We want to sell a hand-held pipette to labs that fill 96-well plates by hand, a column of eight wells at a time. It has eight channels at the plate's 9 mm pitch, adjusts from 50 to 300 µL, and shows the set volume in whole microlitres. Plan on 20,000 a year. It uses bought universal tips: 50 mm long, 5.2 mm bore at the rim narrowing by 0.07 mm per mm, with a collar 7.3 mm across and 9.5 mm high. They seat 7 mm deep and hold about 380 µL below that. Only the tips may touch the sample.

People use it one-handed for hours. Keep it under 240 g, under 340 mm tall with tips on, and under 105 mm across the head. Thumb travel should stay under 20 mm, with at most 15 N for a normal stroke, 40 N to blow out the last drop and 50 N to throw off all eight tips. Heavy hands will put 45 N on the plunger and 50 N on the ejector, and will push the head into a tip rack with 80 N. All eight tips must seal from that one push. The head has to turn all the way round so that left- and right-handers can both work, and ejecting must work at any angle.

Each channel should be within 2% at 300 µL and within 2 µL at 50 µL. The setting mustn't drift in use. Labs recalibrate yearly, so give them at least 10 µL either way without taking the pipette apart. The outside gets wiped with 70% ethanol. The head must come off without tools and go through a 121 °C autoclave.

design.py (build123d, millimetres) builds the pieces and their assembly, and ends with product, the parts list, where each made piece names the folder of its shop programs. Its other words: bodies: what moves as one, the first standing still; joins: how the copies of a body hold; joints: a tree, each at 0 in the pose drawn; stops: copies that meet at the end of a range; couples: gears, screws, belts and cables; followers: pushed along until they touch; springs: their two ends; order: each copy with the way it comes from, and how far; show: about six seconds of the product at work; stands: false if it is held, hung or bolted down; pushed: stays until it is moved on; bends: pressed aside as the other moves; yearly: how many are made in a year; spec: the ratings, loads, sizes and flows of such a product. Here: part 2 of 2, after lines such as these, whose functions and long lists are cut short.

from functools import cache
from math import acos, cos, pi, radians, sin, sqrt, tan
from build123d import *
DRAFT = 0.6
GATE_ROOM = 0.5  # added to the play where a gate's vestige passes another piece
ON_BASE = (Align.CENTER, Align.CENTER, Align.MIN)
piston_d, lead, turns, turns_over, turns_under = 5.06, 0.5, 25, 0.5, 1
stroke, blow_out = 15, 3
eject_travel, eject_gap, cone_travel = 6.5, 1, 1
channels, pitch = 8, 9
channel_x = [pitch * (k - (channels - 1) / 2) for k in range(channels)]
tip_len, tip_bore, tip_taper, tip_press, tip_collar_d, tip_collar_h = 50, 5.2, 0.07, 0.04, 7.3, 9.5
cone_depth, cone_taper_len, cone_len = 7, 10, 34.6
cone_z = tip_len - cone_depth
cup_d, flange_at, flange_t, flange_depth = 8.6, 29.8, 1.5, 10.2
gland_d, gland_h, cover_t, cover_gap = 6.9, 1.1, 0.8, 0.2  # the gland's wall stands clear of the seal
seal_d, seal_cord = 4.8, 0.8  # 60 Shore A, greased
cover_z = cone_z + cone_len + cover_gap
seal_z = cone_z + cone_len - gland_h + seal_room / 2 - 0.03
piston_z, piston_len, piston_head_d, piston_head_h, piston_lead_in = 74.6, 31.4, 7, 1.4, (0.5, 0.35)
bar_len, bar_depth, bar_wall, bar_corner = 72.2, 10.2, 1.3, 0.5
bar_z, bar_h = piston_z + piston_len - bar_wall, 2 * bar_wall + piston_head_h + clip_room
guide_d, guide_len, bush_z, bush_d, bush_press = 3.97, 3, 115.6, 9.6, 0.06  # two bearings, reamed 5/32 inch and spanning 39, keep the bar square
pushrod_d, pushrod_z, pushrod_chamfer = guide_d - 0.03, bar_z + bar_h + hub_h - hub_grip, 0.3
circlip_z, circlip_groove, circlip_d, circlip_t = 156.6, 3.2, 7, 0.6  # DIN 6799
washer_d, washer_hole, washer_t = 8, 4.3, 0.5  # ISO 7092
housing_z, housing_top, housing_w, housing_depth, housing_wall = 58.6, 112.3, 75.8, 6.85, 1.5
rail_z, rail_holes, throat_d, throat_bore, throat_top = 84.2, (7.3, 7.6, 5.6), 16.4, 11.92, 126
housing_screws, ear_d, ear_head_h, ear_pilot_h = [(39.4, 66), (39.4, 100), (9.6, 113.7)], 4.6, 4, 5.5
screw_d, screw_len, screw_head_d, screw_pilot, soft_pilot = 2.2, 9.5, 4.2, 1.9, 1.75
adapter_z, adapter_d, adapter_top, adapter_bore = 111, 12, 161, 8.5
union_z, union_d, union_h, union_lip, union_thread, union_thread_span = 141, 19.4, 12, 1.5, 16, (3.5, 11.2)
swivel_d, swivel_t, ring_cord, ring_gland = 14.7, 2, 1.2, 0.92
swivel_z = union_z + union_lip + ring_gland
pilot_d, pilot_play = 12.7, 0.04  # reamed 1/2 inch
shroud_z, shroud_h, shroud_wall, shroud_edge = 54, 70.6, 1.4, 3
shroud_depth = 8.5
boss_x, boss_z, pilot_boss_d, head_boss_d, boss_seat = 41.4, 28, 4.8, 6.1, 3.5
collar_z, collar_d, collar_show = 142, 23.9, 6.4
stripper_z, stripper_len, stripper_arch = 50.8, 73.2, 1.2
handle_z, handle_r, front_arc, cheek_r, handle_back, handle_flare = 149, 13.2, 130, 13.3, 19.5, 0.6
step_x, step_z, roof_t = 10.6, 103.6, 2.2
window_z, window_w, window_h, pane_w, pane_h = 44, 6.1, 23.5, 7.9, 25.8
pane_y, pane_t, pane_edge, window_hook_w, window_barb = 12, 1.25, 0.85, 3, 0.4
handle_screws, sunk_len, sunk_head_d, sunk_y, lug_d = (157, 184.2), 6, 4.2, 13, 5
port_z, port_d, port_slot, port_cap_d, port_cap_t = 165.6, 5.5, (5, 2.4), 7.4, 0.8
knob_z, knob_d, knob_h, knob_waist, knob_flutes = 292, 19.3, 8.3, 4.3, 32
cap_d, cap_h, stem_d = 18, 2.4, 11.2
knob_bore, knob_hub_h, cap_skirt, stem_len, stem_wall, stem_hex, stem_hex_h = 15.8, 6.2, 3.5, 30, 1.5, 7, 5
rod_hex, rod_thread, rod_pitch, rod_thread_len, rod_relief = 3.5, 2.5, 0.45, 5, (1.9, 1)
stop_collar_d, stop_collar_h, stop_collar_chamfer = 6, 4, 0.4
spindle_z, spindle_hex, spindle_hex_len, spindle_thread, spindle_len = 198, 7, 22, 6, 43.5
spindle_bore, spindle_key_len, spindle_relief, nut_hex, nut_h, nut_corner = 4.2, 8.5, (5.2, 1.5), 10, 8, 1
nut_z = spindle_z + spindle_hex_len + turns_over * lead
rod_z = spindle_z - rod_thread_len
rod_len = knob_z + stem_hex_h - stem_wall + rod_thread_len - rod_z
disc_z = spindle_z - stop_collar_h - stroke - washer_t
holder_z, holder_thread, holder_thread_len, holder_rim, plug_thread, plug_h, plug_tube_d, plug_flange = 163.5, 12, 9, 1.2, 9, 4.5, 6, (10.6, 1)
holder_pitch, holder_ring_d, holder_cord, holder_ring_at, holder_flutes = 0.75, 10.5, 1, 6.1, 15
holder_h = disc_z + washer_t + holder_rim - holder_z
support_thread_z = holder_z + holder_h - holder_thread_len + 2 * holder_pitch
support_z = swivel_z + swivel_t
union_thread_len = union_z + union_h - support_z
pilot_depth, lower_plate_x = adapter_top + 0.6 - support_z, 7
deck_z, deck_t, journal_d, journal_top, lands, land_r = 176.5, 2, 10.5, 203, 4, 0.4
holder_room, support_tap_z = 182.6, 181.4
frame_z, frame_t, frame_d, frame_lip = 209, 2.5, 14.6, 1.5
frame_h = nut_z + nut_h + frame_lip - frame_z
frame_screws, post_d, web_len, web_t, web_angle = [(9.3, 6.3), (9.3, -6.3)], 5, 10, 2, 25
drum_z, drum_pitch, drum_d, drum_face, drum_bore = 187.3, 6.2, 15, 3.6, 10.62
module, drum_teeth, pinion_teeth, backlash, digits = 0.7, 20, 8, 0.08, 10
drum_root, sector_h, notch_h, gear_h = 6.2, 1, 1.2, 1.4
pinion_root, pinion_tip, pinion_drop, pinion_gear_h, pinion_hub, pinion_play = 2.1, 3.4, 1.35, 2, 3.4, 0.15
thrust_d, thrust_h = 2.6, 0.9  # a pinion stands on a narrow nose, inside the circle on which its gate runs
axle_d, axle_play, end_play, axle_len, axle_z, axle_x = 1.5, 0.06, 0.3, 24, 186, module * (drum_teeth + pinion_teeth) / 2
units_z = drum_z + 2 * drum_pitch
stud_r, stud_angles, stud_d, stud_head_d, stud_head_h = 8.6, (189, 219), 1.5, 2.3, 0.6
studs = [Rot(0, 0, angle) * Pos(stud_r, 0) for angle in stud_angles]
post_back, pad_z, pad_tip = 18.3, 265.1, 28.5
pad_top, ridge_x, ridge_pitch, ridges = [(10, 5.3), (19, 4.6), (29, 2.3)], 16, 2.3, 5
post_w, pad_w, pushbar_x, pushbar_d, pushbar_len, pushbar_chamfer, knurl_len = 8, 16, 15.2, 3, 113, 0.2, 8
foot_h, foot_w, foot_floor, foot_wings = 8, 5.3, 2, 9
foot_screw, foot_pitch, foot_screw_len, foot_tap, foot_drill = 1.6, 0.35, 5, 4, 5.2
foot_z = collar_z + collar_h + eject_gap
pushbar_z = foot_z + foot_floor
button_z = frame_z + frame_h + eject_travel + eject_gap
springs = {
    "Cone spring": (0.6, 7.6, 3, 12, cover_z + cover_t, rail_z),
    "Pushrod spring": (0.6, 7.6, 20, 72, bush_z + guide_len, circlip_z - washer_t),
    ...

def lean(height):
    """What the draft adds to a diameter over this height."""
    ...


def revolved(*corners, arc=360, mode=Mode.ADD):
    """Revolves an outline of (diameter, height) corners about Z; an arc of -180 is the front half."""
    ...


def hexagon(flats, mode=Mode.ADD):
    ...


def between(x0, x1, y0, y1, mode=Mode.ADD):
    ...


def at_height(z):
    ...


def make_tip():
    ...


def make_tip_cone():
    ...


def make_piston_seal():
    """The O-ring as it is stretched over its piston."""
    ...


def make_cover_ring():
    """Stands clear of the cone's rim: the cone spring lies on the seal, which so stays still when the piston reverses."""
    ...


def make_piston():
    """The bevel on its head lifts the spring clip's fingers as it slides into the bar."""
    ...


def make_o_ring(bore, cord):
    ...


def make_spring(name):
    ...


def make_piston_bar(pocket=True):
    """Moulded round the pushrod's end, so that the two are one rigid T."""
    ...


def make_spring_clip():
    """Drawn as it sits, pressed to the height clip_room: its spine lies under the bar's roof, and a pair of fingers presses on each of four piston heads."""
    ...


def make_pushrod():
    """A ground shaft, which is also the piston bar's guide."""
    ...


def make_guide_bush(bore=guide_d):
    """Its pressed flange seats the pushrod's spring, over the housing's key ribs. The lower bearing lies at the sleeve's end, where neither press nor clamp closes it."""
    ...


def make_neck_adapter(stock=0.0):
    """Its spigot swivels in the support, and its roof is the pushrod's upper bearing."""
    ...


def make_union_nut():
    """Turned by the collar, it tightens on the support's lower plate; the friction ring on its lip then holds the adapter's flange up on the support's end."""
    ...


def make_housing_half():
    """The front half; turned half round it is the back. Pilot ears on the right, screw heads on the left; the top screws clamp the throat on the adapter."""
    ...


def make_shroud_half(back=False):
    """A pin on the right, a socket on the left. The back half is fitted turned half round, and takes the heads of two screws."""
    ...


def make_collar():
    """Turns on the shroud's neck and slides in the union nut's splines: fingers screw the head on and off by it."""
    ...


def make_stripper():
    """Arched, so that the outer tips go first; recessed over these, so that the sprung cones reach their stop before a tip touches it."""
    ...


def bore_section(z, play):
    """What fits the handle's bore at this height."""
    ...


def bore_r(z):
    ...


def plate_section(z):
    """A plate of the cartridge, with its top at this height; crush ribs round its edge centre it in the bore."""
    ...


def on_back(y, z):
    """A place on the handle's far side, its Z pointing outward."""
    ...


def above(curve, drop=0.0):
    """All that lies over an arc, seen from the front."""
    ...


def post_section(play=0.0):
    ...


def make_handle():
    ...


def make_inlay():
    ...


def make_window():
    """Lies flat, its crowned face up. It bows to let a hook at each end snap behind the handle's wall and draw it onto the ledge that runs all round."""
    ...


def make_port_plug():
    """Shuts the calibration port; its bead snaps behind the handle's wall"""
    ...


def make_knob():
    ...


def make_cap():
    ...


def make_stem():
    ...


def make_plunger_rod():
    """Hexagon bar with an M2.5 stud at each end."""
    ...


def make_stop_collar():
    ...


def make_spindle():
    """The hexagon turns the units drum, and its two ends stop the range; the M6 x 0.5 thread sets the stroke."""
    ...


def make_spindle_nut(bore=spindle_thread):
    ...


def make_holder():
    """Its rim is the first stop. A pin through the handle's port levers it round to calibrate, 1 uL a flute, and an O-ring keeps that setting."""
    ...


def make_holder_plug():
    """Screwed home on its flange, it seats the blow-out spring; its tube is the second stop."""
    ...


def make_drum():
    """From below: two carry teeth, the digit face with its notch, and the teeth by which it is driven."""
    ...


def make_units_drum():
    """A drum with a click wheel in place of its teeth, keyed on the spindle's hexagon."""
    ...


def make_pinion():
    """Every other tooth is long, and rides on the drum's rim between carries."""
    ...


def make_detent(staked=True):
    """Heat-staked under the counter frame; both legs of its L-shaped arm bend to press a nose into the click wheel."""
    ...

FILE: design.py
def make_counter_frame():
    seat = frame_h - frame_lip - nut_h / 2
    with BuildPart() as frame:
        extrude(plate_section(frame_z + frame_t), frame_t)
        revolved((0, frame_t), (frame_d, frame_t), (frame_d - lean(frame_h), frame_h), (0, frame_h))
        with BuildSketch(at_height(frame_t)):  # the ejector button lands on this rib
            between(0, pushbar_x - 2.6, -1.1, 1.1)
        extrude(amount=frame_h - frame_t, taper=DRAFT)
        with BuildSketch():
            with Locations((axle_x, 0)):
                Circle(pinion_hub / 2 + 0.05)
        extrude(amount=units_z - pinion_drop + drum_pitch + pinion_play - frame_z, taper=DRAFT)
        with BuildSketch():
            fillet(hexagon(nut_hex + 0.2 + lean(seat)).vertices(), nut_corner + lean(seat))
        extrude(amount=seat, taper=DRAFT, mode=Mode.SUBTRACT)
        with BuildSketch(at_height(seat)):
            fillet(hexagon(nut_hex - 0.08).vertices(), nut_corner)
        extrude(amount=nut_h / 2, mode=Mode.SUBTRACT)
        with BuildSketch():
            Circle(spindle_thread / 2 + 0.3)
            with Locations(*frame_screws):
                Circle(screw_d / 2 + 0.1)
            with Locations((pushbar_x, 0)):
                Circle(pushbar_d / 2 + 0.12)
            with Locations(*studs):
                Circle(stud_d / 2 + 0.05)
        extrude(amount=frame_h, mode=Mode.SUBTRACT)
        with BuildSketch(at_height(axle_z + axle_len + 0.3 - frame_z)):
            with Locations((axle_x, 0)):
                Circle(axle_d / 2 + axle_play)
        extrude(amount=-axle_len, mode=Mode.SUBTRACT)
    return frame.part


def make_support(machined=True):
    """Takes the head below and the holder inside, and carries the counter on its deck. Two screws and the plates' crush ribs fix it in the handle."""
    deck, floor, top = deck_z - support_z, deck_z + deck_t - support_z, frame_z - support_z
    table, journal, stop = drum_z - 0.04 - support_z, journal_top - support_z, spindle_z - (turns + turns_under) * lead - support_z
    thread_at, room, nose = support_thread_z - support_z, holder_room - support_z, table + drum_pitch - pinion_drop - thrust_h
    bore, core, ledge = spindle_hex + 1.3, holder_thread - holder_pitch, stop_collar_d + 0.5
    with BuildPart() as support:
        with Locations(*[on_back(holder_thread / 2, z - support_z) for z in handle_screws]):  # lugs that lie on the handle's wall
            Cone(lug_d / 2 + 0.1, lug_d / 2, handle_r / 2, align=ON_BASE)
        extrude(bore_section(support_z, 0), top, taper=DRAFT, mode=Mode.INTERSECT)
        revolved((0, 0), (union_thread, 0), (union_thread, union_thread_len), (union_thread + lean(deck - union_thread_len), deck), (drum_d + 0.4, deck), (drum_d + 0.4, floor),
                 (drum_d + 0.4 - lean(table - floor), table), (journal_d - 0.1, table), (journal_d - 0.1 - lean(journal - table), journal), (0, journal))
        with BuildSketch(at_height(table)), PolarLocations(journal_d / 2 - land_r, lands):  # the drums run on lands that have no draft
            Circle(land_r)
        extrude(amount=journal - table)
        extrude(Pos(0, 0, deck) * plate_section(deck_z + deck_t), deck_t)
        with BuildSketch(at_height(union_thread_len)):  # the lower plate, in the handle's mouth
            add(plate_section(union_z + union_h + deck_t))
            between(-handle_r, lower_plate_x, -handle_r, handle_r, Mode.INTERSECT)
        extrude(amount=deck_t)
        split(bisect_by=Plane.XZ.offset(bore_r(deck_z) - GATE_ROOM), keep=Keep.BOTTOM)  # flat on the plates for the gate
        with BuildSketch(at_height(deck)):  # the ejector's foot stops under this rib
            between(holder_thread / 2, pushbar_x - 1.9, -0.8, 0.8)
        extrude(amount=foot_z + foot_h - deck_z, taper=DRAFT)
        with BuildSketch(at_height(floor)):  # two screw posts and a curved wall carry the frame
            with Locations(*frame_screws):
                Circle(post_d / 2)
            SlotArc(Edge.make_circle(handle_r - 2.85, start_angle=165, end_angle=195), 1.7)
        extrude(amount=top - floor, taper=DRAFT)
        with BuildSketch(at_height(floor)):  # webs brace the posts against the spindle's thrust
            with Locations(*[Pos(x, y) * Rot(0, 0, web_angle if y < 0 else -web_angle) for x, y in frame_screws]):
                SlotCenterToCenter(web_len, web_t)
        extrude(amount=top - floor, taper=DRAFT)
        with BuildSketch(at_height(floor)):
            with Locations((axle_x, 0)):
                Circle(pinion_hub / 2 + 0.2)
        extrude(amount=nose - floor, taper=DRAFT)
        with Locations((axle_x, 0, nose)):
            Cone(pinion_hub / 2, thrust_d / 2, thrust_h, align=ON_BASE)
        with BuildSketch(at_height(floor)):
            between(drum_root, axle_x, -1, 1)
        extrude(amount=table - floor - 0.5, taper=DRAFT)
        revolved((0, 0), (holder_thread + lean(thread_at), 0), (holder_thread, thread_at), (core - 0.1, thread_at), (core - 0.4, room), (ledge, room + 0.3 * (core - ledge)),
                 (ledge, stop - 0.3), (ledge + 0.4, stop), (bore, stop), (bore + lean(journal - stop), journal), (0, journal), mode=Mode.SUBTRACT)
        if machined:
            revolved((0, 0), (pilot_d, 0), (pilot_d, pilot_depth), (holder_thread, pilot_depth), (holder_thread, support_tap_z - support_z), (core, support_tap_z - support_z),
                     (core, room), (0, room + 0.3 * core), mode=Mode.SUBTRACT)
        with Locations(*[on_back(handle_r, z - support_z) for z in handle_screws]):
            Hole(screw_pilot / 2, sunk_len + 1.15)
        with BuildSketch(Plane(on_back(holder_thread / 2 - 1, port_z - support_z))):  # the calibration port
            SlotOverall(*port_slot)
        extrude(amount=4, taper=-5, mode=Mode.SUBTRACT)
        with Locations(*[(x, y, top) for x, y in frame_screws]):
            Hole(screw_pilot / 2, screw_len - frame_t + 1)
        with Locations(*[(x, y, deck) for x, y in frame_screws]):
            Cone(1.3, 1.05, top - deck - screw_len, align=ON_BASE, mode=Mode.SUBTRACT)
        with Locations((axle_x, 0, axle_z - support_z)):
            Cylinder(axle_d / 2 + axle_play, axle_len, align=ON_BASE, mode=Mode.SUBTRACT)
        with Locations((pushbar_x, 0)):
            Hole(pushbar_d / 2 + 0.15)
    return support.part


# ---------------------------------------------------------------- ejector

def make_button():
    under, depth = pad_z - button_z, pushbar_z + pushbar_len - button_z
    face = [(x, under + z) for x, z in pad_top]
    with BuildPart() as button:
        with BuildSketch(at_height(under)) as plan:
            between(step_x + 0.2, pad_tip, -pad_w / 2, pad_w / 2)
            fillet(plan.vertices().group_by(Axis.X)[-1], 6)
        extrude(amount=6, taper=1.5)
        add(above(face), mode=Mode.SUBTRACT)
        for end, radius in ((-1, 1.4), (0, 0.8)):
            fillet(button.faces().sort_by(Axis.Z)[end].edges().filter_by(lambda edge: edge.center().X > step_x + 1), radius)
        crest = Edge.make_three_point_arc(*[(x, 0, z - 0.3) for x, z in face])
        with Locations(*[crest @ ((ridge_x + k * ridge_pitch - face[0][0]) / (face[-1][0] - face[0][0])) for k in range(ridges)]):
            Cylinder(0.65, pad_w - 6, rotation=(90, 0, 0))
        with BuildSketch(at_height(under)):  # cored from below
            add(offset(plan.sketch_local, -2, mode=Mode.PRIVATE))
            add(post_section(), mode=Mode.SUBTRACT)
        add(extrude(amount=6, taper=1, mode=Mode.PRIVATE) - above(face, 2), mode=Mode.SUBTRACT)
        extrude(Pos(0, 0, under) * post_section(), -under, taper=DRAFT)
        with Locations((pushbar_x, 0)):
            Cone(pushbar_d / 2 + 0.3, pushbar_d / 2 + 0.06, depth - knurl_len, align=ON_BASE, mode=Mode.SUBTRACT)
            Cylinder(pushbar_d / 2 - 0.03, depth, align=ON_BASE, mode=Mode.SUBTRACT)
    return button.part


def make_push_bar():
    """Its knurl is pressed home into the button; the foot is screwed to its lower end."""
    core = foot_screw - foot_pitch
    with BuildPart() as bar:
        Cylinder(pushbar_d / 2, pushbar_len, align=ON_BASE)
        chamfer(bar.edges().filter_by(GeomType.CIRCLE), pushbar_chamfer)
        revolved((0, 0), (foot_screw, 0), (foot_screw, foot_tap), (core, foot_tap), (core, foot_drill - 0.3 * core), (0, foot_drill), mode=Mode.SUBTRACT)
    return bar.part


def make_foot():
    toe = union_d / 2 + 0.4 - pushbar_x
    with BuildPart() as foot:
        with BuildSketch(at_height(foot_h)):
            Circle(foot_w / 2)
            between(toe, 0, -foot_w / 2, foot_w / 2)
            between(0.9, 2.1, -foot_wings / 2, foot_wings / 2)  # runs along the handle's right wall, and keeps the toe over the collar
        extrude(amount=-foot_h, taper=DRAFT)
        with Locations((0, 0, foot_h)):
            CounterBoreHole(foot_screw / 2 + 0.1, pushbar_d / 2 + 0.03, foot_h - foot_floor)
    return foot.part


# ---------------------------------------------------------------- bought

def cross_recess(top, width):
    with BuildSketch(at_height(top)) as cross:
        Rectangle(width, 0.5)
        Rectangle(0.5, width)
    return extrude(cross.sketch, -1, mode=Mode.PRIVATE)


def make_screw():
    with BuildPart() as screw:
        revolved((0, -screw_len), (0.4, -screw_len), (screw_d, 1.75 - screw_len), (screw_d, 0), (screw_head_d, 0), (screw_head_d, 1.05), (2.8, 1.8), (0, 1.8))
        add(cross_recess(1.8, 2.2), mode=Mode.SUBTRACT)
    return screw.part


def make_handle_screw():
    with BuildPart() as screw:
        revolved((0, -sunk_len), (screw_d - 0.6, -sunk_len), (screw_d, 0.4 - sunk_len), (screw_d, (screw_d - sunk_head_d) / 2), (sunk_head_d, 0), (0, 0))
        add(cross_recess(0, 1.8), mode=Mode.SUBTRACT)
    return screw.part


def make_foot_screw():
    with BuildPart() as screw:
        revolved((0, -foot_screw_len), (foot_screw, -foot_screw_len), (foot_screw, 0), (3, 0), (3, foot_screw), (0, foot_screw))
        with BuildSketch(at_height(foot_screw)):
            hexagon(1.5)
        extrude(amount=-0.9, mode=Mode.SUBTRACT)
    return screw.part


def make_washer():
    with BuildPart() as washer:
        Cylinder(washer_d / 2, washer_t, align=ON_BASE)
        Hole(washer_hole / 2)
    return washer.part


def make_circlip():
    with BuildPart() as clip:
        with BuildSketch():
            Circle(circlip_d / 2)
            Circle(circlip_groove / 2, mode=Mode.SUBTRACT)
            between(0, circlip_d, -1.35, 1.35, Mode.SUBTRACT)
        extrude(amount=circlip_t)
    return clip.part


def make_knob_nut():
    with BuildPart() as nut:
        with BuildSketch():
            hexagon(5)
        extrude(amount=2)
        Hole(rod_thread / 2)
    return nut.part


def make_axle():
    with BuildPart() as axle:
        Cylinder(axle_d / 2, axle_len, align=ON_BASE)
        chamfer(axle.edges().filter_by(GeomType.CIRCLE), 0.15)
    return axle.part


if __name__ == "__main__":
    def up(z, x=0.0):
        return Location((x, 0, z))

    def fitted(name, x=0.0):
        return up(springs[name][4], x) * make_spring(name)

    def row(z, piece):
        return [up(z, x) * piece for x in channel_x]

    sides = [Rot(0, 0, 0), Rot(0, 0, 180)]
    drum, pinion, screw, clip, housing = make_drum(), make_pinion(), make_screw(), make_spring_clip(), make_housing_half()
    assembly = Compound(children=[
        up(handle_z) * make_handle(),  # Handle-1
        up(handle_z) * make_inlay(),  # Hook inlay-1
        Location((0, -pane_y, handle_z + window_z), (90, 0, 0)) * make_window(),  # Window-1
        on_back(handle_r - port_cap_t, port_z) * make_port_plug(),  # Port plug-1
        *[on_back(sunk_y, z) * make_handle_screw() for z in handle_screws],  # Handle screw
        up(knob_z) * make_knob(),  # Knob-1
        up(knob_z + knob_h) * make_cap(),  # Cap-1
        up(knob_z + knob_hub_h) * make_knob_nut(),  # Knob nut-1
        up(knob_z - stem_len) * make_stem(),  # Stem-1
        up(rod_z) * make_plunger_rod(),  # Plunger rod-1
        up(spindle_z - stop_collar_h) * make_stop_collar(),  # Stop collar-1
        fitted("Return spring"),  # Return spring-1
        up(spindle_z) * make_spindle(),  # Spindle-1
        up(nut_z) * make_spindle_nut(),  # Spindle nut-1
        up(frame_z) * make_counter_frame(),  # Counter frame-1
        up(frame_z) * make_detent(),  # Detent-1
        up(units_z) * make_units_drum(),  # Units drum-1
        *[up(units_z - k * drum_pitch) * drum for k in (1, 2)],  # Drum
        *[up(units_z - k * drum_pitch - pinion_drop, axle_x) * pinion for k in (0, 1)],  # Pinion
        up(axle_z, axle_x) * make_axle(),  # Axle-1
        up(support_z) * make_support(),  # Support-1
        up(holder_z) * make_holder(),  # Holder-1
        up(holder_z) * make_holder_plug(),  # Holder plug-1
        up(holder_z + holder_ring_at) * make_o_ring(holder_ring_d, holder_cord),  # Holder ring-1
        up(disc_z) * make_washer(),  # Stop disc-1
        fitted("Blow-out spring"),  # Blow-out spring-1
        up(button_z) * make_button(),  # Ejector button-1
        up(pushbar_z, pushbar_x) * make_push_bar(),  # Push bar-1
        up(foot_z, pushbar_x) * make_foot(),  # Ejector foot-1
        Location((pushbar_x, 0, foot_z), (180, 0, 0)) * make_foot_screw(),  # Foot screw-1
        fitted("Ejector spring", pushbar_x),  # Ejector spring-1
        up(union_z) * make_union_nut(),  # Union nut-1
        up(swivel_z - ring_gland / 2) * make_o_ring(adapter_d, ring_cord),  # Friction ring-1
        up(adapter_z) * make_neck_adapter(),  # Neck adapter-1
        *[side * up(housing_z) * housing for side in sides],  # Housing half
        *[side * Location((-x, -ear_head_h, z), (90, 0, 0)) * screw for side in sides for x, z in housing_screws],  # Screw
        *[Location((x, y, frame_z + frame_t)) * screw for x, y in frame_screws],  # Screw
        *[Location((x, boss_seat, shroud_z + boss_z), (-90, 0, 0)) * screw for x in (-boss_x, boss_x)],  # Screw
        up(pushrod_z) * make_pushrod(),  # Pushrod-1
        up(bush_z) * make_guide_bush(),  # Guide bush-1
        up(circlip_z - washer_t) * make_washer(),  # Pushrod washer-1
        up(circlip_z) * make_circlip(),  # Circlip-1
        fitted("Pushrod spring"),  # Pushrod spring-1
        up(bar_z) * make_piston_bar(),  # Piston bar-1
        *[up(bar_z + bar_h - bar_wall, x) * clip for x in (-2 * pitch, 2 * pitch)],  # Spring clip
        *row(piston_z, make_piston()),  # Piston
        *row(cone_z, make_tip_cone()),  # Tip cone
        *row(seal_z, make_piston_seal()),  # Piston seal
        *row(cover_z, make_cover_ring()),  # Cover ring
        *row(cover_z + cover_t, make_spring("Cone spring")),  # Cone spring
        up(shroud_z) * make_shroud_half(),  # Shroud front-1
        sides[1] * up(shroud_z) * make_shroud_half(back=True),  # Shroud back-1
        up(collar_z) * make_collar(),  # Collar-1
        fitted("Head spring"),  # Head spring-1
        up(stripper_z) * make_stripper(),  # Stripper-1
        *row(0, make_tip()),  # Tip
    ])

WHITE, NAVY, BLACK, GREY, STEEL = "#e4e3ea plastic", "#2c3050 plastic", "#141416 plastic", "#c9c8d2 plastic", "stainless steel"
made = {
    "Handle": ("PC", WHITE), "Hook inlay": ("PP", NAVY), "Window": ("PC", "clear"),
    "Knob": ("acetal (POM)", WHITE), "Cap": ("acetal (POM)", NAVY), "Stem": ("acetal (POM)", NAVY),
    "Plunger rod": ("stainless steel 303", STEEL), "Stop collar": ("stainless steel 303", STEEL), "Spindle": ("brass C360", "brass"),
    "Spindle nut": ("acetal (POM)", WHITE), "Counter frame": ("PBT-GF30", BLACK), "Support": ("PBT-GF30", BLACK), "Detent": ("acetal (POM)", WHITE),
    "Units drum": ("acetal (POM)", BLACK), "Drum": ("acetal (POM)", BLACK), "Pinion": ("PA6", WHITE),
    "Holder": ("acetal (POM)", WHITE), "Holder plug": ("acetal (POM)", WHITE), "Port plug": ("TPE", WHITE),
    "Ejector button": ("acetal (POM)", NAVY), "Push bar": ("stainless steel 303", STEEL), "Ejector foot": ("acetal (POM)", WHITE),
    "Union nut": ("PP-GF30", GREY), "Neck adapter": ("PEI", "#b07a2a plastic"), "Housing half": ("PP-GF30", "#55565c plastic"),
    "Pushrod": ("stainless steel 316", STEEL), "Guide bush": ("PEI", "#b07a2a plastic"), "Piston bar": ("PPS-GF40", "#6b5a44 plastic"), "Spring clip": ("stainless spring steel 301", STEEL),
    "Piston": ("stainless steel 316", STEEL), "Tip cone": ("PVDF", "#20222e plastic"), "Cover ring": ("PVDF", WHITE),
    "Shroud front": ("PP", "#d6d5de plastic"), "Shroud back": ("PP", "#d6d5de plastic"), "Collar": ("PP", "#d6d5de plastic"), "Stripper": ("PP", BLACK),
    **{name: ("stainless steel 304", STEEL) for name in springs},
}
pieces = {name: {"folder": name.lower().replace(" ", "_").replace("-", "_"), "material": material, "finish": finish} for name, (material, finish) in made.items()}
for name in ("Detent", "Spring clip"):
    pieces[name]["flexible"] = True
pieces["Detent"]["set"] = True
for name, male, d, thread_pitch, low, high in [
    ("Spindle", True, spindle_thread, lead, spindle_hex_len + spindle_relief[1], spindle_len), ("Spindle nut", False, spindle_thread, lead, 0, nut_h),
    ("Plunger rod", True, rod_thread, rod_pitch, 0, rod_thread_len), ("Plunger rod", True, rod_thread, rod_pitch, rod_len - rod_thread_len, rod_len),
    ("Stop collar", False, rod_thread, rod_pitch, 0, stop_collar_h), ("Push bar", False, foot_screw, foot_pitch, 0, foot_tap),
    ("Support", True, union_thread, 1, 0, union_thread_len), ("Union nut", False, union_thread, 1, *union_thread_span),
    ("Support", False, holder_thread, holder_pitch, support_thread_z - support_z, support_tap_z - support_z),
    ("Holder", True, holder_thread, holder_pitch, holder_h - holder_thread_len, holder_h), ("Holder", False, plug_thread, holder_pitch, 0, plug_h), ("Holder plug", True, plug_thread, holder_pitch, 0, plug_h),
]:
    pieces[name].setdefault("threads", []).append({"male": male, "d": d, "pitch": thread_pitch, "from": [0, 0, low], "to": [0, 0, high]})
pieces |= {
    "Screw": {"bought": f"TAPPING {screw_d}x{screw_len}", "finish": STEEL}, "Knob nut": {"bought": "ISO4032 M2.5", "finish": STEEL},
    "Axle": {"bought": f"ISO2338 {axle_d}x{axle_len}", "finish": STEEL},
    "Handle screw": {"bought": f"countersunk thread-forming screw for plastics {screw_d}x{sunk_len}", "material": "stainless steel 304", "finish": STEEL,
                     "threads": [{"male": True, "d": screw_d, "pitch": -1, "from": [0, 0, -1], "to": [0, 0, -sunk_len]}]},
    "Foot screw": {"bought": f"ISO4762 M{foot_screw}x{foot_screw_len}", "finish": STEEL}, "Circlip": {"bought": f"DIN6799 {circlip_groove}", "finish": STEEL},
    **{name: {"bought": "small washer ISO 7092 M4", "material": "stainless steel 304", "finish": STEEL} for name in ("Stop disc", "Pushrod washer")},
    "Piston seal": {"bought": f"O-ring {seal_d}x{seal_cord}, 60 Shore A", "material": "rubber FKM", "finish": "black rubber"},
    "Holder ring": {"bought": f"ORING {holder_ring_d}x{holder_cord}", "material": "rubber FKM"},
    "Friction ring": {"bought": f"ORING {adapter_d}x{ring_cord}", "material": "rubber FKM"},
    "Tip": {"bought": "universal pipette tip 300 uL", "material": "PP medical", "finish": "clear", "grams": 0.35},
}
EACH, DOWN, UP, FRONT, BACK = range(1, channels + 1), [0, 0, -1], [0, 0, 1], [0, -1, 0], [0, 1, 0]
volume_range = [-360 * turns_over, 360 * (turns + turns_under)]


def copies(name, numbers=EACH):
    return [f"{name}-{k}" for k in numbers]


def joint(name, kind, on, moves, x, z, limits=None, **more):
    return {"name": name, "type": kind, "on": on, "moves": moves, "at": [x, 0, z], "axis": DOWN, **({"range": limits} if limits else {}), **more}


def seated(name, lower, upper, x=0.0, k=1):
    return {"copy": f"{name}-{k}", "from": [lower, [x, 0, springs[name][4]]], "to": [upper, [x, 0, springs[name][5]]]}


def put(names, way=None, travel=0, **more):
    return {"put": [names] if isinstance(names, str) else names, **({"from": way, "travel": travel} if way else {}), **more}


def group(name, *steps):
    return {"group": name, "steps": list(steps)}


def act(name, moved, start, end, grip, at, hold, by, curve):
    return {"act": name, "joint": moved, "from": start, "to": end, "grip": grip, "at": at, "hold": hold, "by": by, "curve": curve, "source": "worked"}


cap_top, plunger_springs = [0, 0, knob_z + knob_h + cap_h], ["Return spring-1", "Pushrod spring-1"]
seals = [[f"Piston seal-{k}", f"Piston-{k}"] for k in EACH]
product = {
    "name": "8-channel adjustable pipette, 50 to 300 uL",
    "yearly": 20000,
    "pieces": pieces,
    "stands": False,
    "bodies": {
        "handle": ["Handle-1"],
        "spindle": ["Spindle-1", "Return spring-1"],
        "plunger": ["Plunger rod-1", "Stop collar-1", "Stem-1", "Knob-1", "Knob nut-1", "Cap-1"],
        "holder": ["Holder-1", "Holder plug-1", "Holder ring-1", "Blow-out spring-1"], "disc": ["Stop disc-1"],
        "units": ["Units drum-1"], "tens": ["Drum-1"], "hundreds": ["Drum-2"], "first pinion": ["Pinion-1"], "second pinion": ["Pinion-2"],
        "ejector": ["Ejector button-1", "Push bar-1", "Ejector foot-1", "Foot screw-1"], "collar": ["Collar-1"],
        "head": ["Neck adapter-1", "Guide bush-1", "Housing half-1", "Housing half-2", "Pushrod spring-1", "Head spring-1", *copies("Screw", range(1, 7)), *copies("Cone spring")],
        "pistons": ["Piston bar-1", "Pushrod-1", "Pushrod washer-1", "Circlip-1", "Spring clip-1", "Spring clip-2", *copies("Piston")],
        "shroud": ["Shroud front-1", "Shroud back-1", "Stripper-1", *copies("Screw", (9, 10))],
        **{f"cone {k}": [f"Tip cone-{k}", f"Piston seal-{k}", f"Cover ring-{k}"] for k in EACH},
        **{f"tip {k}": [f"Tip-{k}"] for k in EACH},
    },
    "joins": [
        ["Hook inlay-1", "Handle-1", "snap"], ["Window-1", "Handle-1", "snap"], ["Port plug-1", "Handle-1", "snap"], ["Cap-1", "Knob-1", "snap"],
        ["Support-1", "Handle-1", "press"], ["Counter frame-1", "Handle-1", "press"],  # on their crush ribs
        ["Spindle nut-1", "Counter frame-1", "press"], ["Detent-1", "Counter frame-1", "stake"],
        ["Stop collar-1", "Plunger rod-1", "glue"], ["Knob nut-1", "Plunger rod-1", "glue"],  # these two with thread locker
        ["Ejector button-1", "Push bar-1", "press"], ["Guide bush-1", "Neck adapter-1", "press"], ["Piston bar-1", "Pushrod-1", "overmould"],
    ],
    "joints": [
        joint("volume", "screw", "handle", "spindle", 0, nut_z, volume_range, pitch=lead, holds_by=["Detent-1", "Units drum-1"]),
        # The plunger's range is that at 300 uL; each turn of the spindle takes one lead off it
        joint("plunger", "slide", "spindle", "plunger", 0, knob_z, [0, stroke + blow_out]),
        # A turn each way, 15 uL, is what calibration uses; the thread runs on until the holder comes out
        joint("calibration", "screw", "handle", "holder", 0, disc_z, [-360, 360], pitch=holder_pitch, holds_by=["Holder ring-1", "Support-1"]),
        joint("blow-out", "slide", "holder", "disc", 0, disc_z, [0, blow_out]),
        joint("units", "hinge", "handle", "units", 0, units_z),
        joint("first carry", "hinge", "handle", "first pinion", axle_x, units_z),
        joint("tens", "hinge", "handle", "tens", 0, units_z - drum_pitch),
        joint("second carry", "hinge", "handle", "second pinion", axle_x, units_z - drum_pitch),
        joint("hundreds", "hinge", "handle", "hundreds", 0, drum_z),
        joint("eject", "slide", "handle", "ejector", pushbar_x, button_z, [0, eject_gap + eject_travel]),
        joint("swivel", "hinge", "handle", "head", 0, union_z, holds_by=["Friction ring-1", "Neck adapter-1"]),
        joint("pistons", "slide", "head", "pistons", 0, adapter_z, [-turns_over * lead, stroke + blow_out]),
        joint("shroud", "slide", "head", "shroud", 0, union_z, [0, eject_travel]),
        joint("collar", "hinge", "shroud", "collar", 0, collar_z),  # snapped over the neck by its bead
        *[joint(f"cone {k}", "slide", "head", f"cone {k}", x, cone_z + flange_at, [-cone_travel, 0]) for k, x in zip(EACH, channel_x)],
        *[joint(f"tip {k}", "slide", f"cone {k}", f"tip {k}", x, tip_len, [0, cone_depth + 3], loose=True, holds_by=[f"Tip-{k}", f"Tip cone-{k}"]) for k, x in zip(EACH, channel_x)],
    ],
    "stops": [
        {"joint": "volume", "at": volume_range[0], "between": ["Spindle-1", "Spindle nut-1"]},
        {"joint": "volume", "at": volume_range[1], "between": ["Spindle-1", "Support-1"]},
        {"joint": "plunger", "at": 0, "between": ["Stop collar-1", "Spindle-1"]},
        {"joint": "plunger", "at": stroke + blow_out, "between": ["Stop collar-1", "Stop disc-1"]},
        {"joint": "blow-out", "at": 0, "between": ["Stop disc-1", "Holder-1"]},
        {"joint": "blow-out", "at": blow_out, "between": ["Stop disc-1", "Holder plug-1"]},
        {"joint": "eject", "at": 0, "between": ["Ejector foot-1", "Support-1"]},
        {"joint": "eject", "at": eject_gap + eject_travel, "between": ["Ejector button-1", "Counter frame-1"]},
        {"joint": "shroud", "at": 0, "between": ["Shroud front-1", "Union nut-1"]},
        *[{"joint": f"cone {k}", "at": at, "between": [f"Tip cone-{k}", "Housing half-1"]} for k in EACH for at in (-cone_travel, 0)],
    ],
    "couples": [
        {"follows": "units", "drive": "volume", "ratio": 1, "between": ["Units drum-1", "Spindle-1"]},
        {"follows": "collar", "drive": "swivel", "ratio": -1, "between": ["Collar-1", "Union nut-1"]},
    ],
    "followers": [
        {"joint": "first carry", "between": ["Pinion-1", "Units drum-1"], "pushed": True},
        {"joint": "tens", "between": ["Drum-1", "Pinion-1"], "pushed": True},
        {"joint": "second carry", "between": ["Pinion-2", "Drum-1"], "pushed": True},
        {"joint": "hundreds", "between": ["Drum-2", "Pinion-2"], "pushed": True},
        {"joint": "blow-out", "between": ["Stop disc-1", "Stop collar-1"], "toward": -1},
        {"joint": "pistons", "between": ["Pushrod-1", "Plunger rod-1"], "toward": -1},
        {"joint": "shroud", "between": ["Collar-1", "Ejector foot-1"], "toward": -1},
        # Nothing pushes a tip back: once stripped it falls off
        *[{"joint": f"tip {k}", "between": [f"Tip-{k}", "Stripper-1"], "toward": -1} for k in EACH],
    ],
    "bends": [["Detent-1", "Units drum-1"]],
    "springs": [
        seated("Return spring", "spindle", "plunger"), seated("Blow-out spring", "holder", "disc"), seated("Ejector spring", "handle", "ejector", pushbar_x),
        seated("Pushrod spring", "head", "pistons"), seated("Head spring", "head", "shroud"),
        *[seated("Cone spring", f"cone {k}", "head", x, k) for k, x in zip(EACH, channel_x)],
    ],
    "order": [
        *[group(f"channel {k}", put(f"Tip cone-{k}"), put(f"Piston seal-{k}", UP, 8), put(f"Cover ring-{k}", UP, 8), put(f"Cone spring-{k}", UP, 8), put(f"Piston-{k}", UP, 16)) for k in EACH],
        group("pushrod", put("Pushrod-1"), put("Piston bar-1", DOWN, 8), put("Guide bush-1", UP, 80), put("Pushrod spring-1", UP, 78), put("Pushrod washer-1", UP, 40),
              put("Circlip-1", [-1, 0, 0], 8), put(copies("Spring clip", (1, 2)), FRONT, 15)),
        group("drive", put("Neck adapter-1"), put("Friction ring-1", DOWN, 36), put("Union nut-1", DOWN, 45), put("Head spring-1", DOWN, 32), put("@pushrod", DOWN, 85)),
        group("head", put("Housing half-2"), put("@drive", FRONT, 25), *[put(f"@channel {k}", FRONT, 20) for k in EACH],
              put("Housing half-1", FRONT, 20), put(copies("Screw", (1, 2, 3)), FRONT, 15), put(copies("Screw", (4, 5, 6)), BACK, 15),
              put("Stripper-1", DOWN, 20), put("Shroud back-1", BACK, 20), put("Shroud front-1", FRONT, 20), put(copies("Screw", (9, 10)), BACK, 18),
              put("Collar-1", UP, 55)),
        group("holder", put("Holder-1"), put("Stop disc-1", DOWN, 22), put("Blow-out spring-1", DOWN, 22), put("Holder plug-1", DOWN, 18), put("Holder ring-1", DOWN, 10)),
        group("frame", put("Counter frame-1"), put("Spindle nut-1", DOWN, 28), put("Detent-1", DOWN, 10), put("Spindle-1", DOWN, 40)),
        group("rod", put("Plunger rod-1"), put("Stop collar-1", DOWN, 8)),
        group("cartridge", put("Support-1"), put("Axle-1", UP, 28), put("Drum-2", UP, 28), put("Pinion-2", UP, 22), put("Drum-1", UP, 22), put("Pinion-1", UP, 16),
              put("Units drum-1", UP, 16), put("@frame", UP, 16), put(copies("Screw", (7, 8)), UP, 42), put("@rod", DOWN, 160), put("@holder", DOWN, 38)),
        group("button", put("Ejector button-1"), put("Push bar-1", DOWN, 34)),
        put("Handle-1"), put("@cartridge", DOWN, 155), put(copies("Handle screw", (1, 2)), BACK, 10),
        put("Return spring-1", UP, 62), put("Stem-1", UP, 42), put("Knob-1", UP, 12), put("Knob nut-1", UP, 6), put("Cap-1", UP, 6),
        put("Ejector spring-1", UP, 95), put("@button", UP, 152), put("Ejector foot-1", DOWN, 18), put("Foot screw-1", DOWN, 12), put("Window-1", FRONT, 8), put("Hook inlay-1", UP, 42),
        put("@head", DOWN, 52), put("Port plug-1", BACK, 8), put(copies("Tip"), DOWN, 12),
    ],
    "show": [
        {"move": {"plunger": stroke}, "seconds": 0.7}, {"move": {"plunger": 0}, "seconds": 0.8},
        {"move": {"plunger": stroke + blow_out}, "seconds": 0.9}, {"move": {"plunger": 0}, "seconds": 0.5},
        {"move": {"volume": 720, "swivel": 60}, "seconds": 1.3}, {"move": {"swivel": 0}, "seconds": 0.6},
        {"move": {"eject": eject_gap + eject_travel}, "seconds": 0.7}, {"move": {"eject": 0}, "seconds": 0.5},
    ],

    "spec": {
        "size": [91.5, None, 303], "grams": 200,
        "mates": [["Tip cone-1", "tip cone 200"], ["Tip cone-1", "pitch 9"], ["Tip-1", "tip 200"]],
        # Only head and tips go into the autoclave
        "wetted": copies("Tip"), "meets": ["water", "ethanol", "autoclave"], "range_c": [15, 121],
        "work": [{"drive": "plunger", "by": "finger", "out": "pistons", "travel": stroke + blow_out},
                 {"drive": "eject", "by": "finger", "out": "shroud", "travel": eject_travel, "newtons": 25}],
        "loads": [{"joint": "plunger", "newtons": 45}, {"joint": "eject", "newtons": 50}, {"on": "Housing half-1", "newtons": 80, "way": UP, "at": [0, 0, rail_z]}],
        "flows": [{"of": "air", "in": [x, 0, piston_z - 2], "out": [x, 0, 1], "bore": 0.5} for x in (channel_x[0], channel_x[-1])],
        "acts": [
            {"act": "lift", "mate": "pipette stand", "grip": "Handle-1", "at": [0, 0, handle_z + 80], "by": ["weight"], "curve": [[0, 2], [50, 2]], "source": "worked"},
            act("volume dial", "volume", 0, 360 / digits, "Knob-1", [knob_d / 2, 0, knob_z + knob_waist], "Handle-1", [["Detent-1", "Units drum-1"]],
                [[0, 8], [3, 28], [9, 13], [28, 13], [32, 2], [36, 8]]),
            act("swivel the head", "swivel", 0, 90, "Shroud front-1", [channel_x[-1], -shroud_depth, shroud_z + shroud_h / 3], "Handle-1", [["Friction ring-1", "Neck adapter-1"], "grease"],
                [[0, 0], [2, 3.5], [6, 2.6], [90, 2.6]]),
            act("tip on", "tip 1", cone_depth, 0, "Tip-1", [channel_x[0], 0, tip_len - 5], "Handle-1", [["Tip-1", "Tip cone-1"]], [[cone_depth, 0], [0.6, 0], [0, 7]]),
            act("seat the sprung cone", "cone 4", 0, -cone_travel, "Tip-4", [channel_x[3], 0, tip_len - 5], "Handle-1", ["Cone spring-4", seals[3]],
                [[0, 7.4], [-cone_travel, 8.5]]),
            act("plunger first stop", "plunger", 0, stroke, "Cap-1", cap_top, "Handle-1", [*plunger_springs, *seals, "grease"], [[0, 8], [stroke, 11.5]]),
            act("release to fill", "plunger", stroke, 0, "Cap-1", cap_top, "Handle-1", [*plunger_springs, *seals, "grease"], [[stroke, -6.7], [0, -3.3]]),
            act("plunger blow-out", "plunger", stroke, stroke + blow_out, "Cap-1", cap_top, "Handle-1", [*plunger_springs, "Blow-out spring-1", *seals, "grease"],
                [[stroke, 11.5], [stroke + 0.1, 25], [stroke + blow_out, 32]]),
            act("tip eject", "eject", 0, eject_gap + eject_travel, "Ejector button-1", [post_back, 0, pad_z + pad_top[1][1]], "Handle-1",
                ["Ejector spring-1", "Head spring-1", *[[f"Tip-{k}", f"Tip cone-{k}"] for k in EACH]],
                [[0, 2.6], [1, 3], [1.1, 9], [2.5, 10], [2.6, 30], [2.8, 34], [3, 32], [3.6, 12], [eject_gap + eject_travel, 15]]),
        ],
    },
}
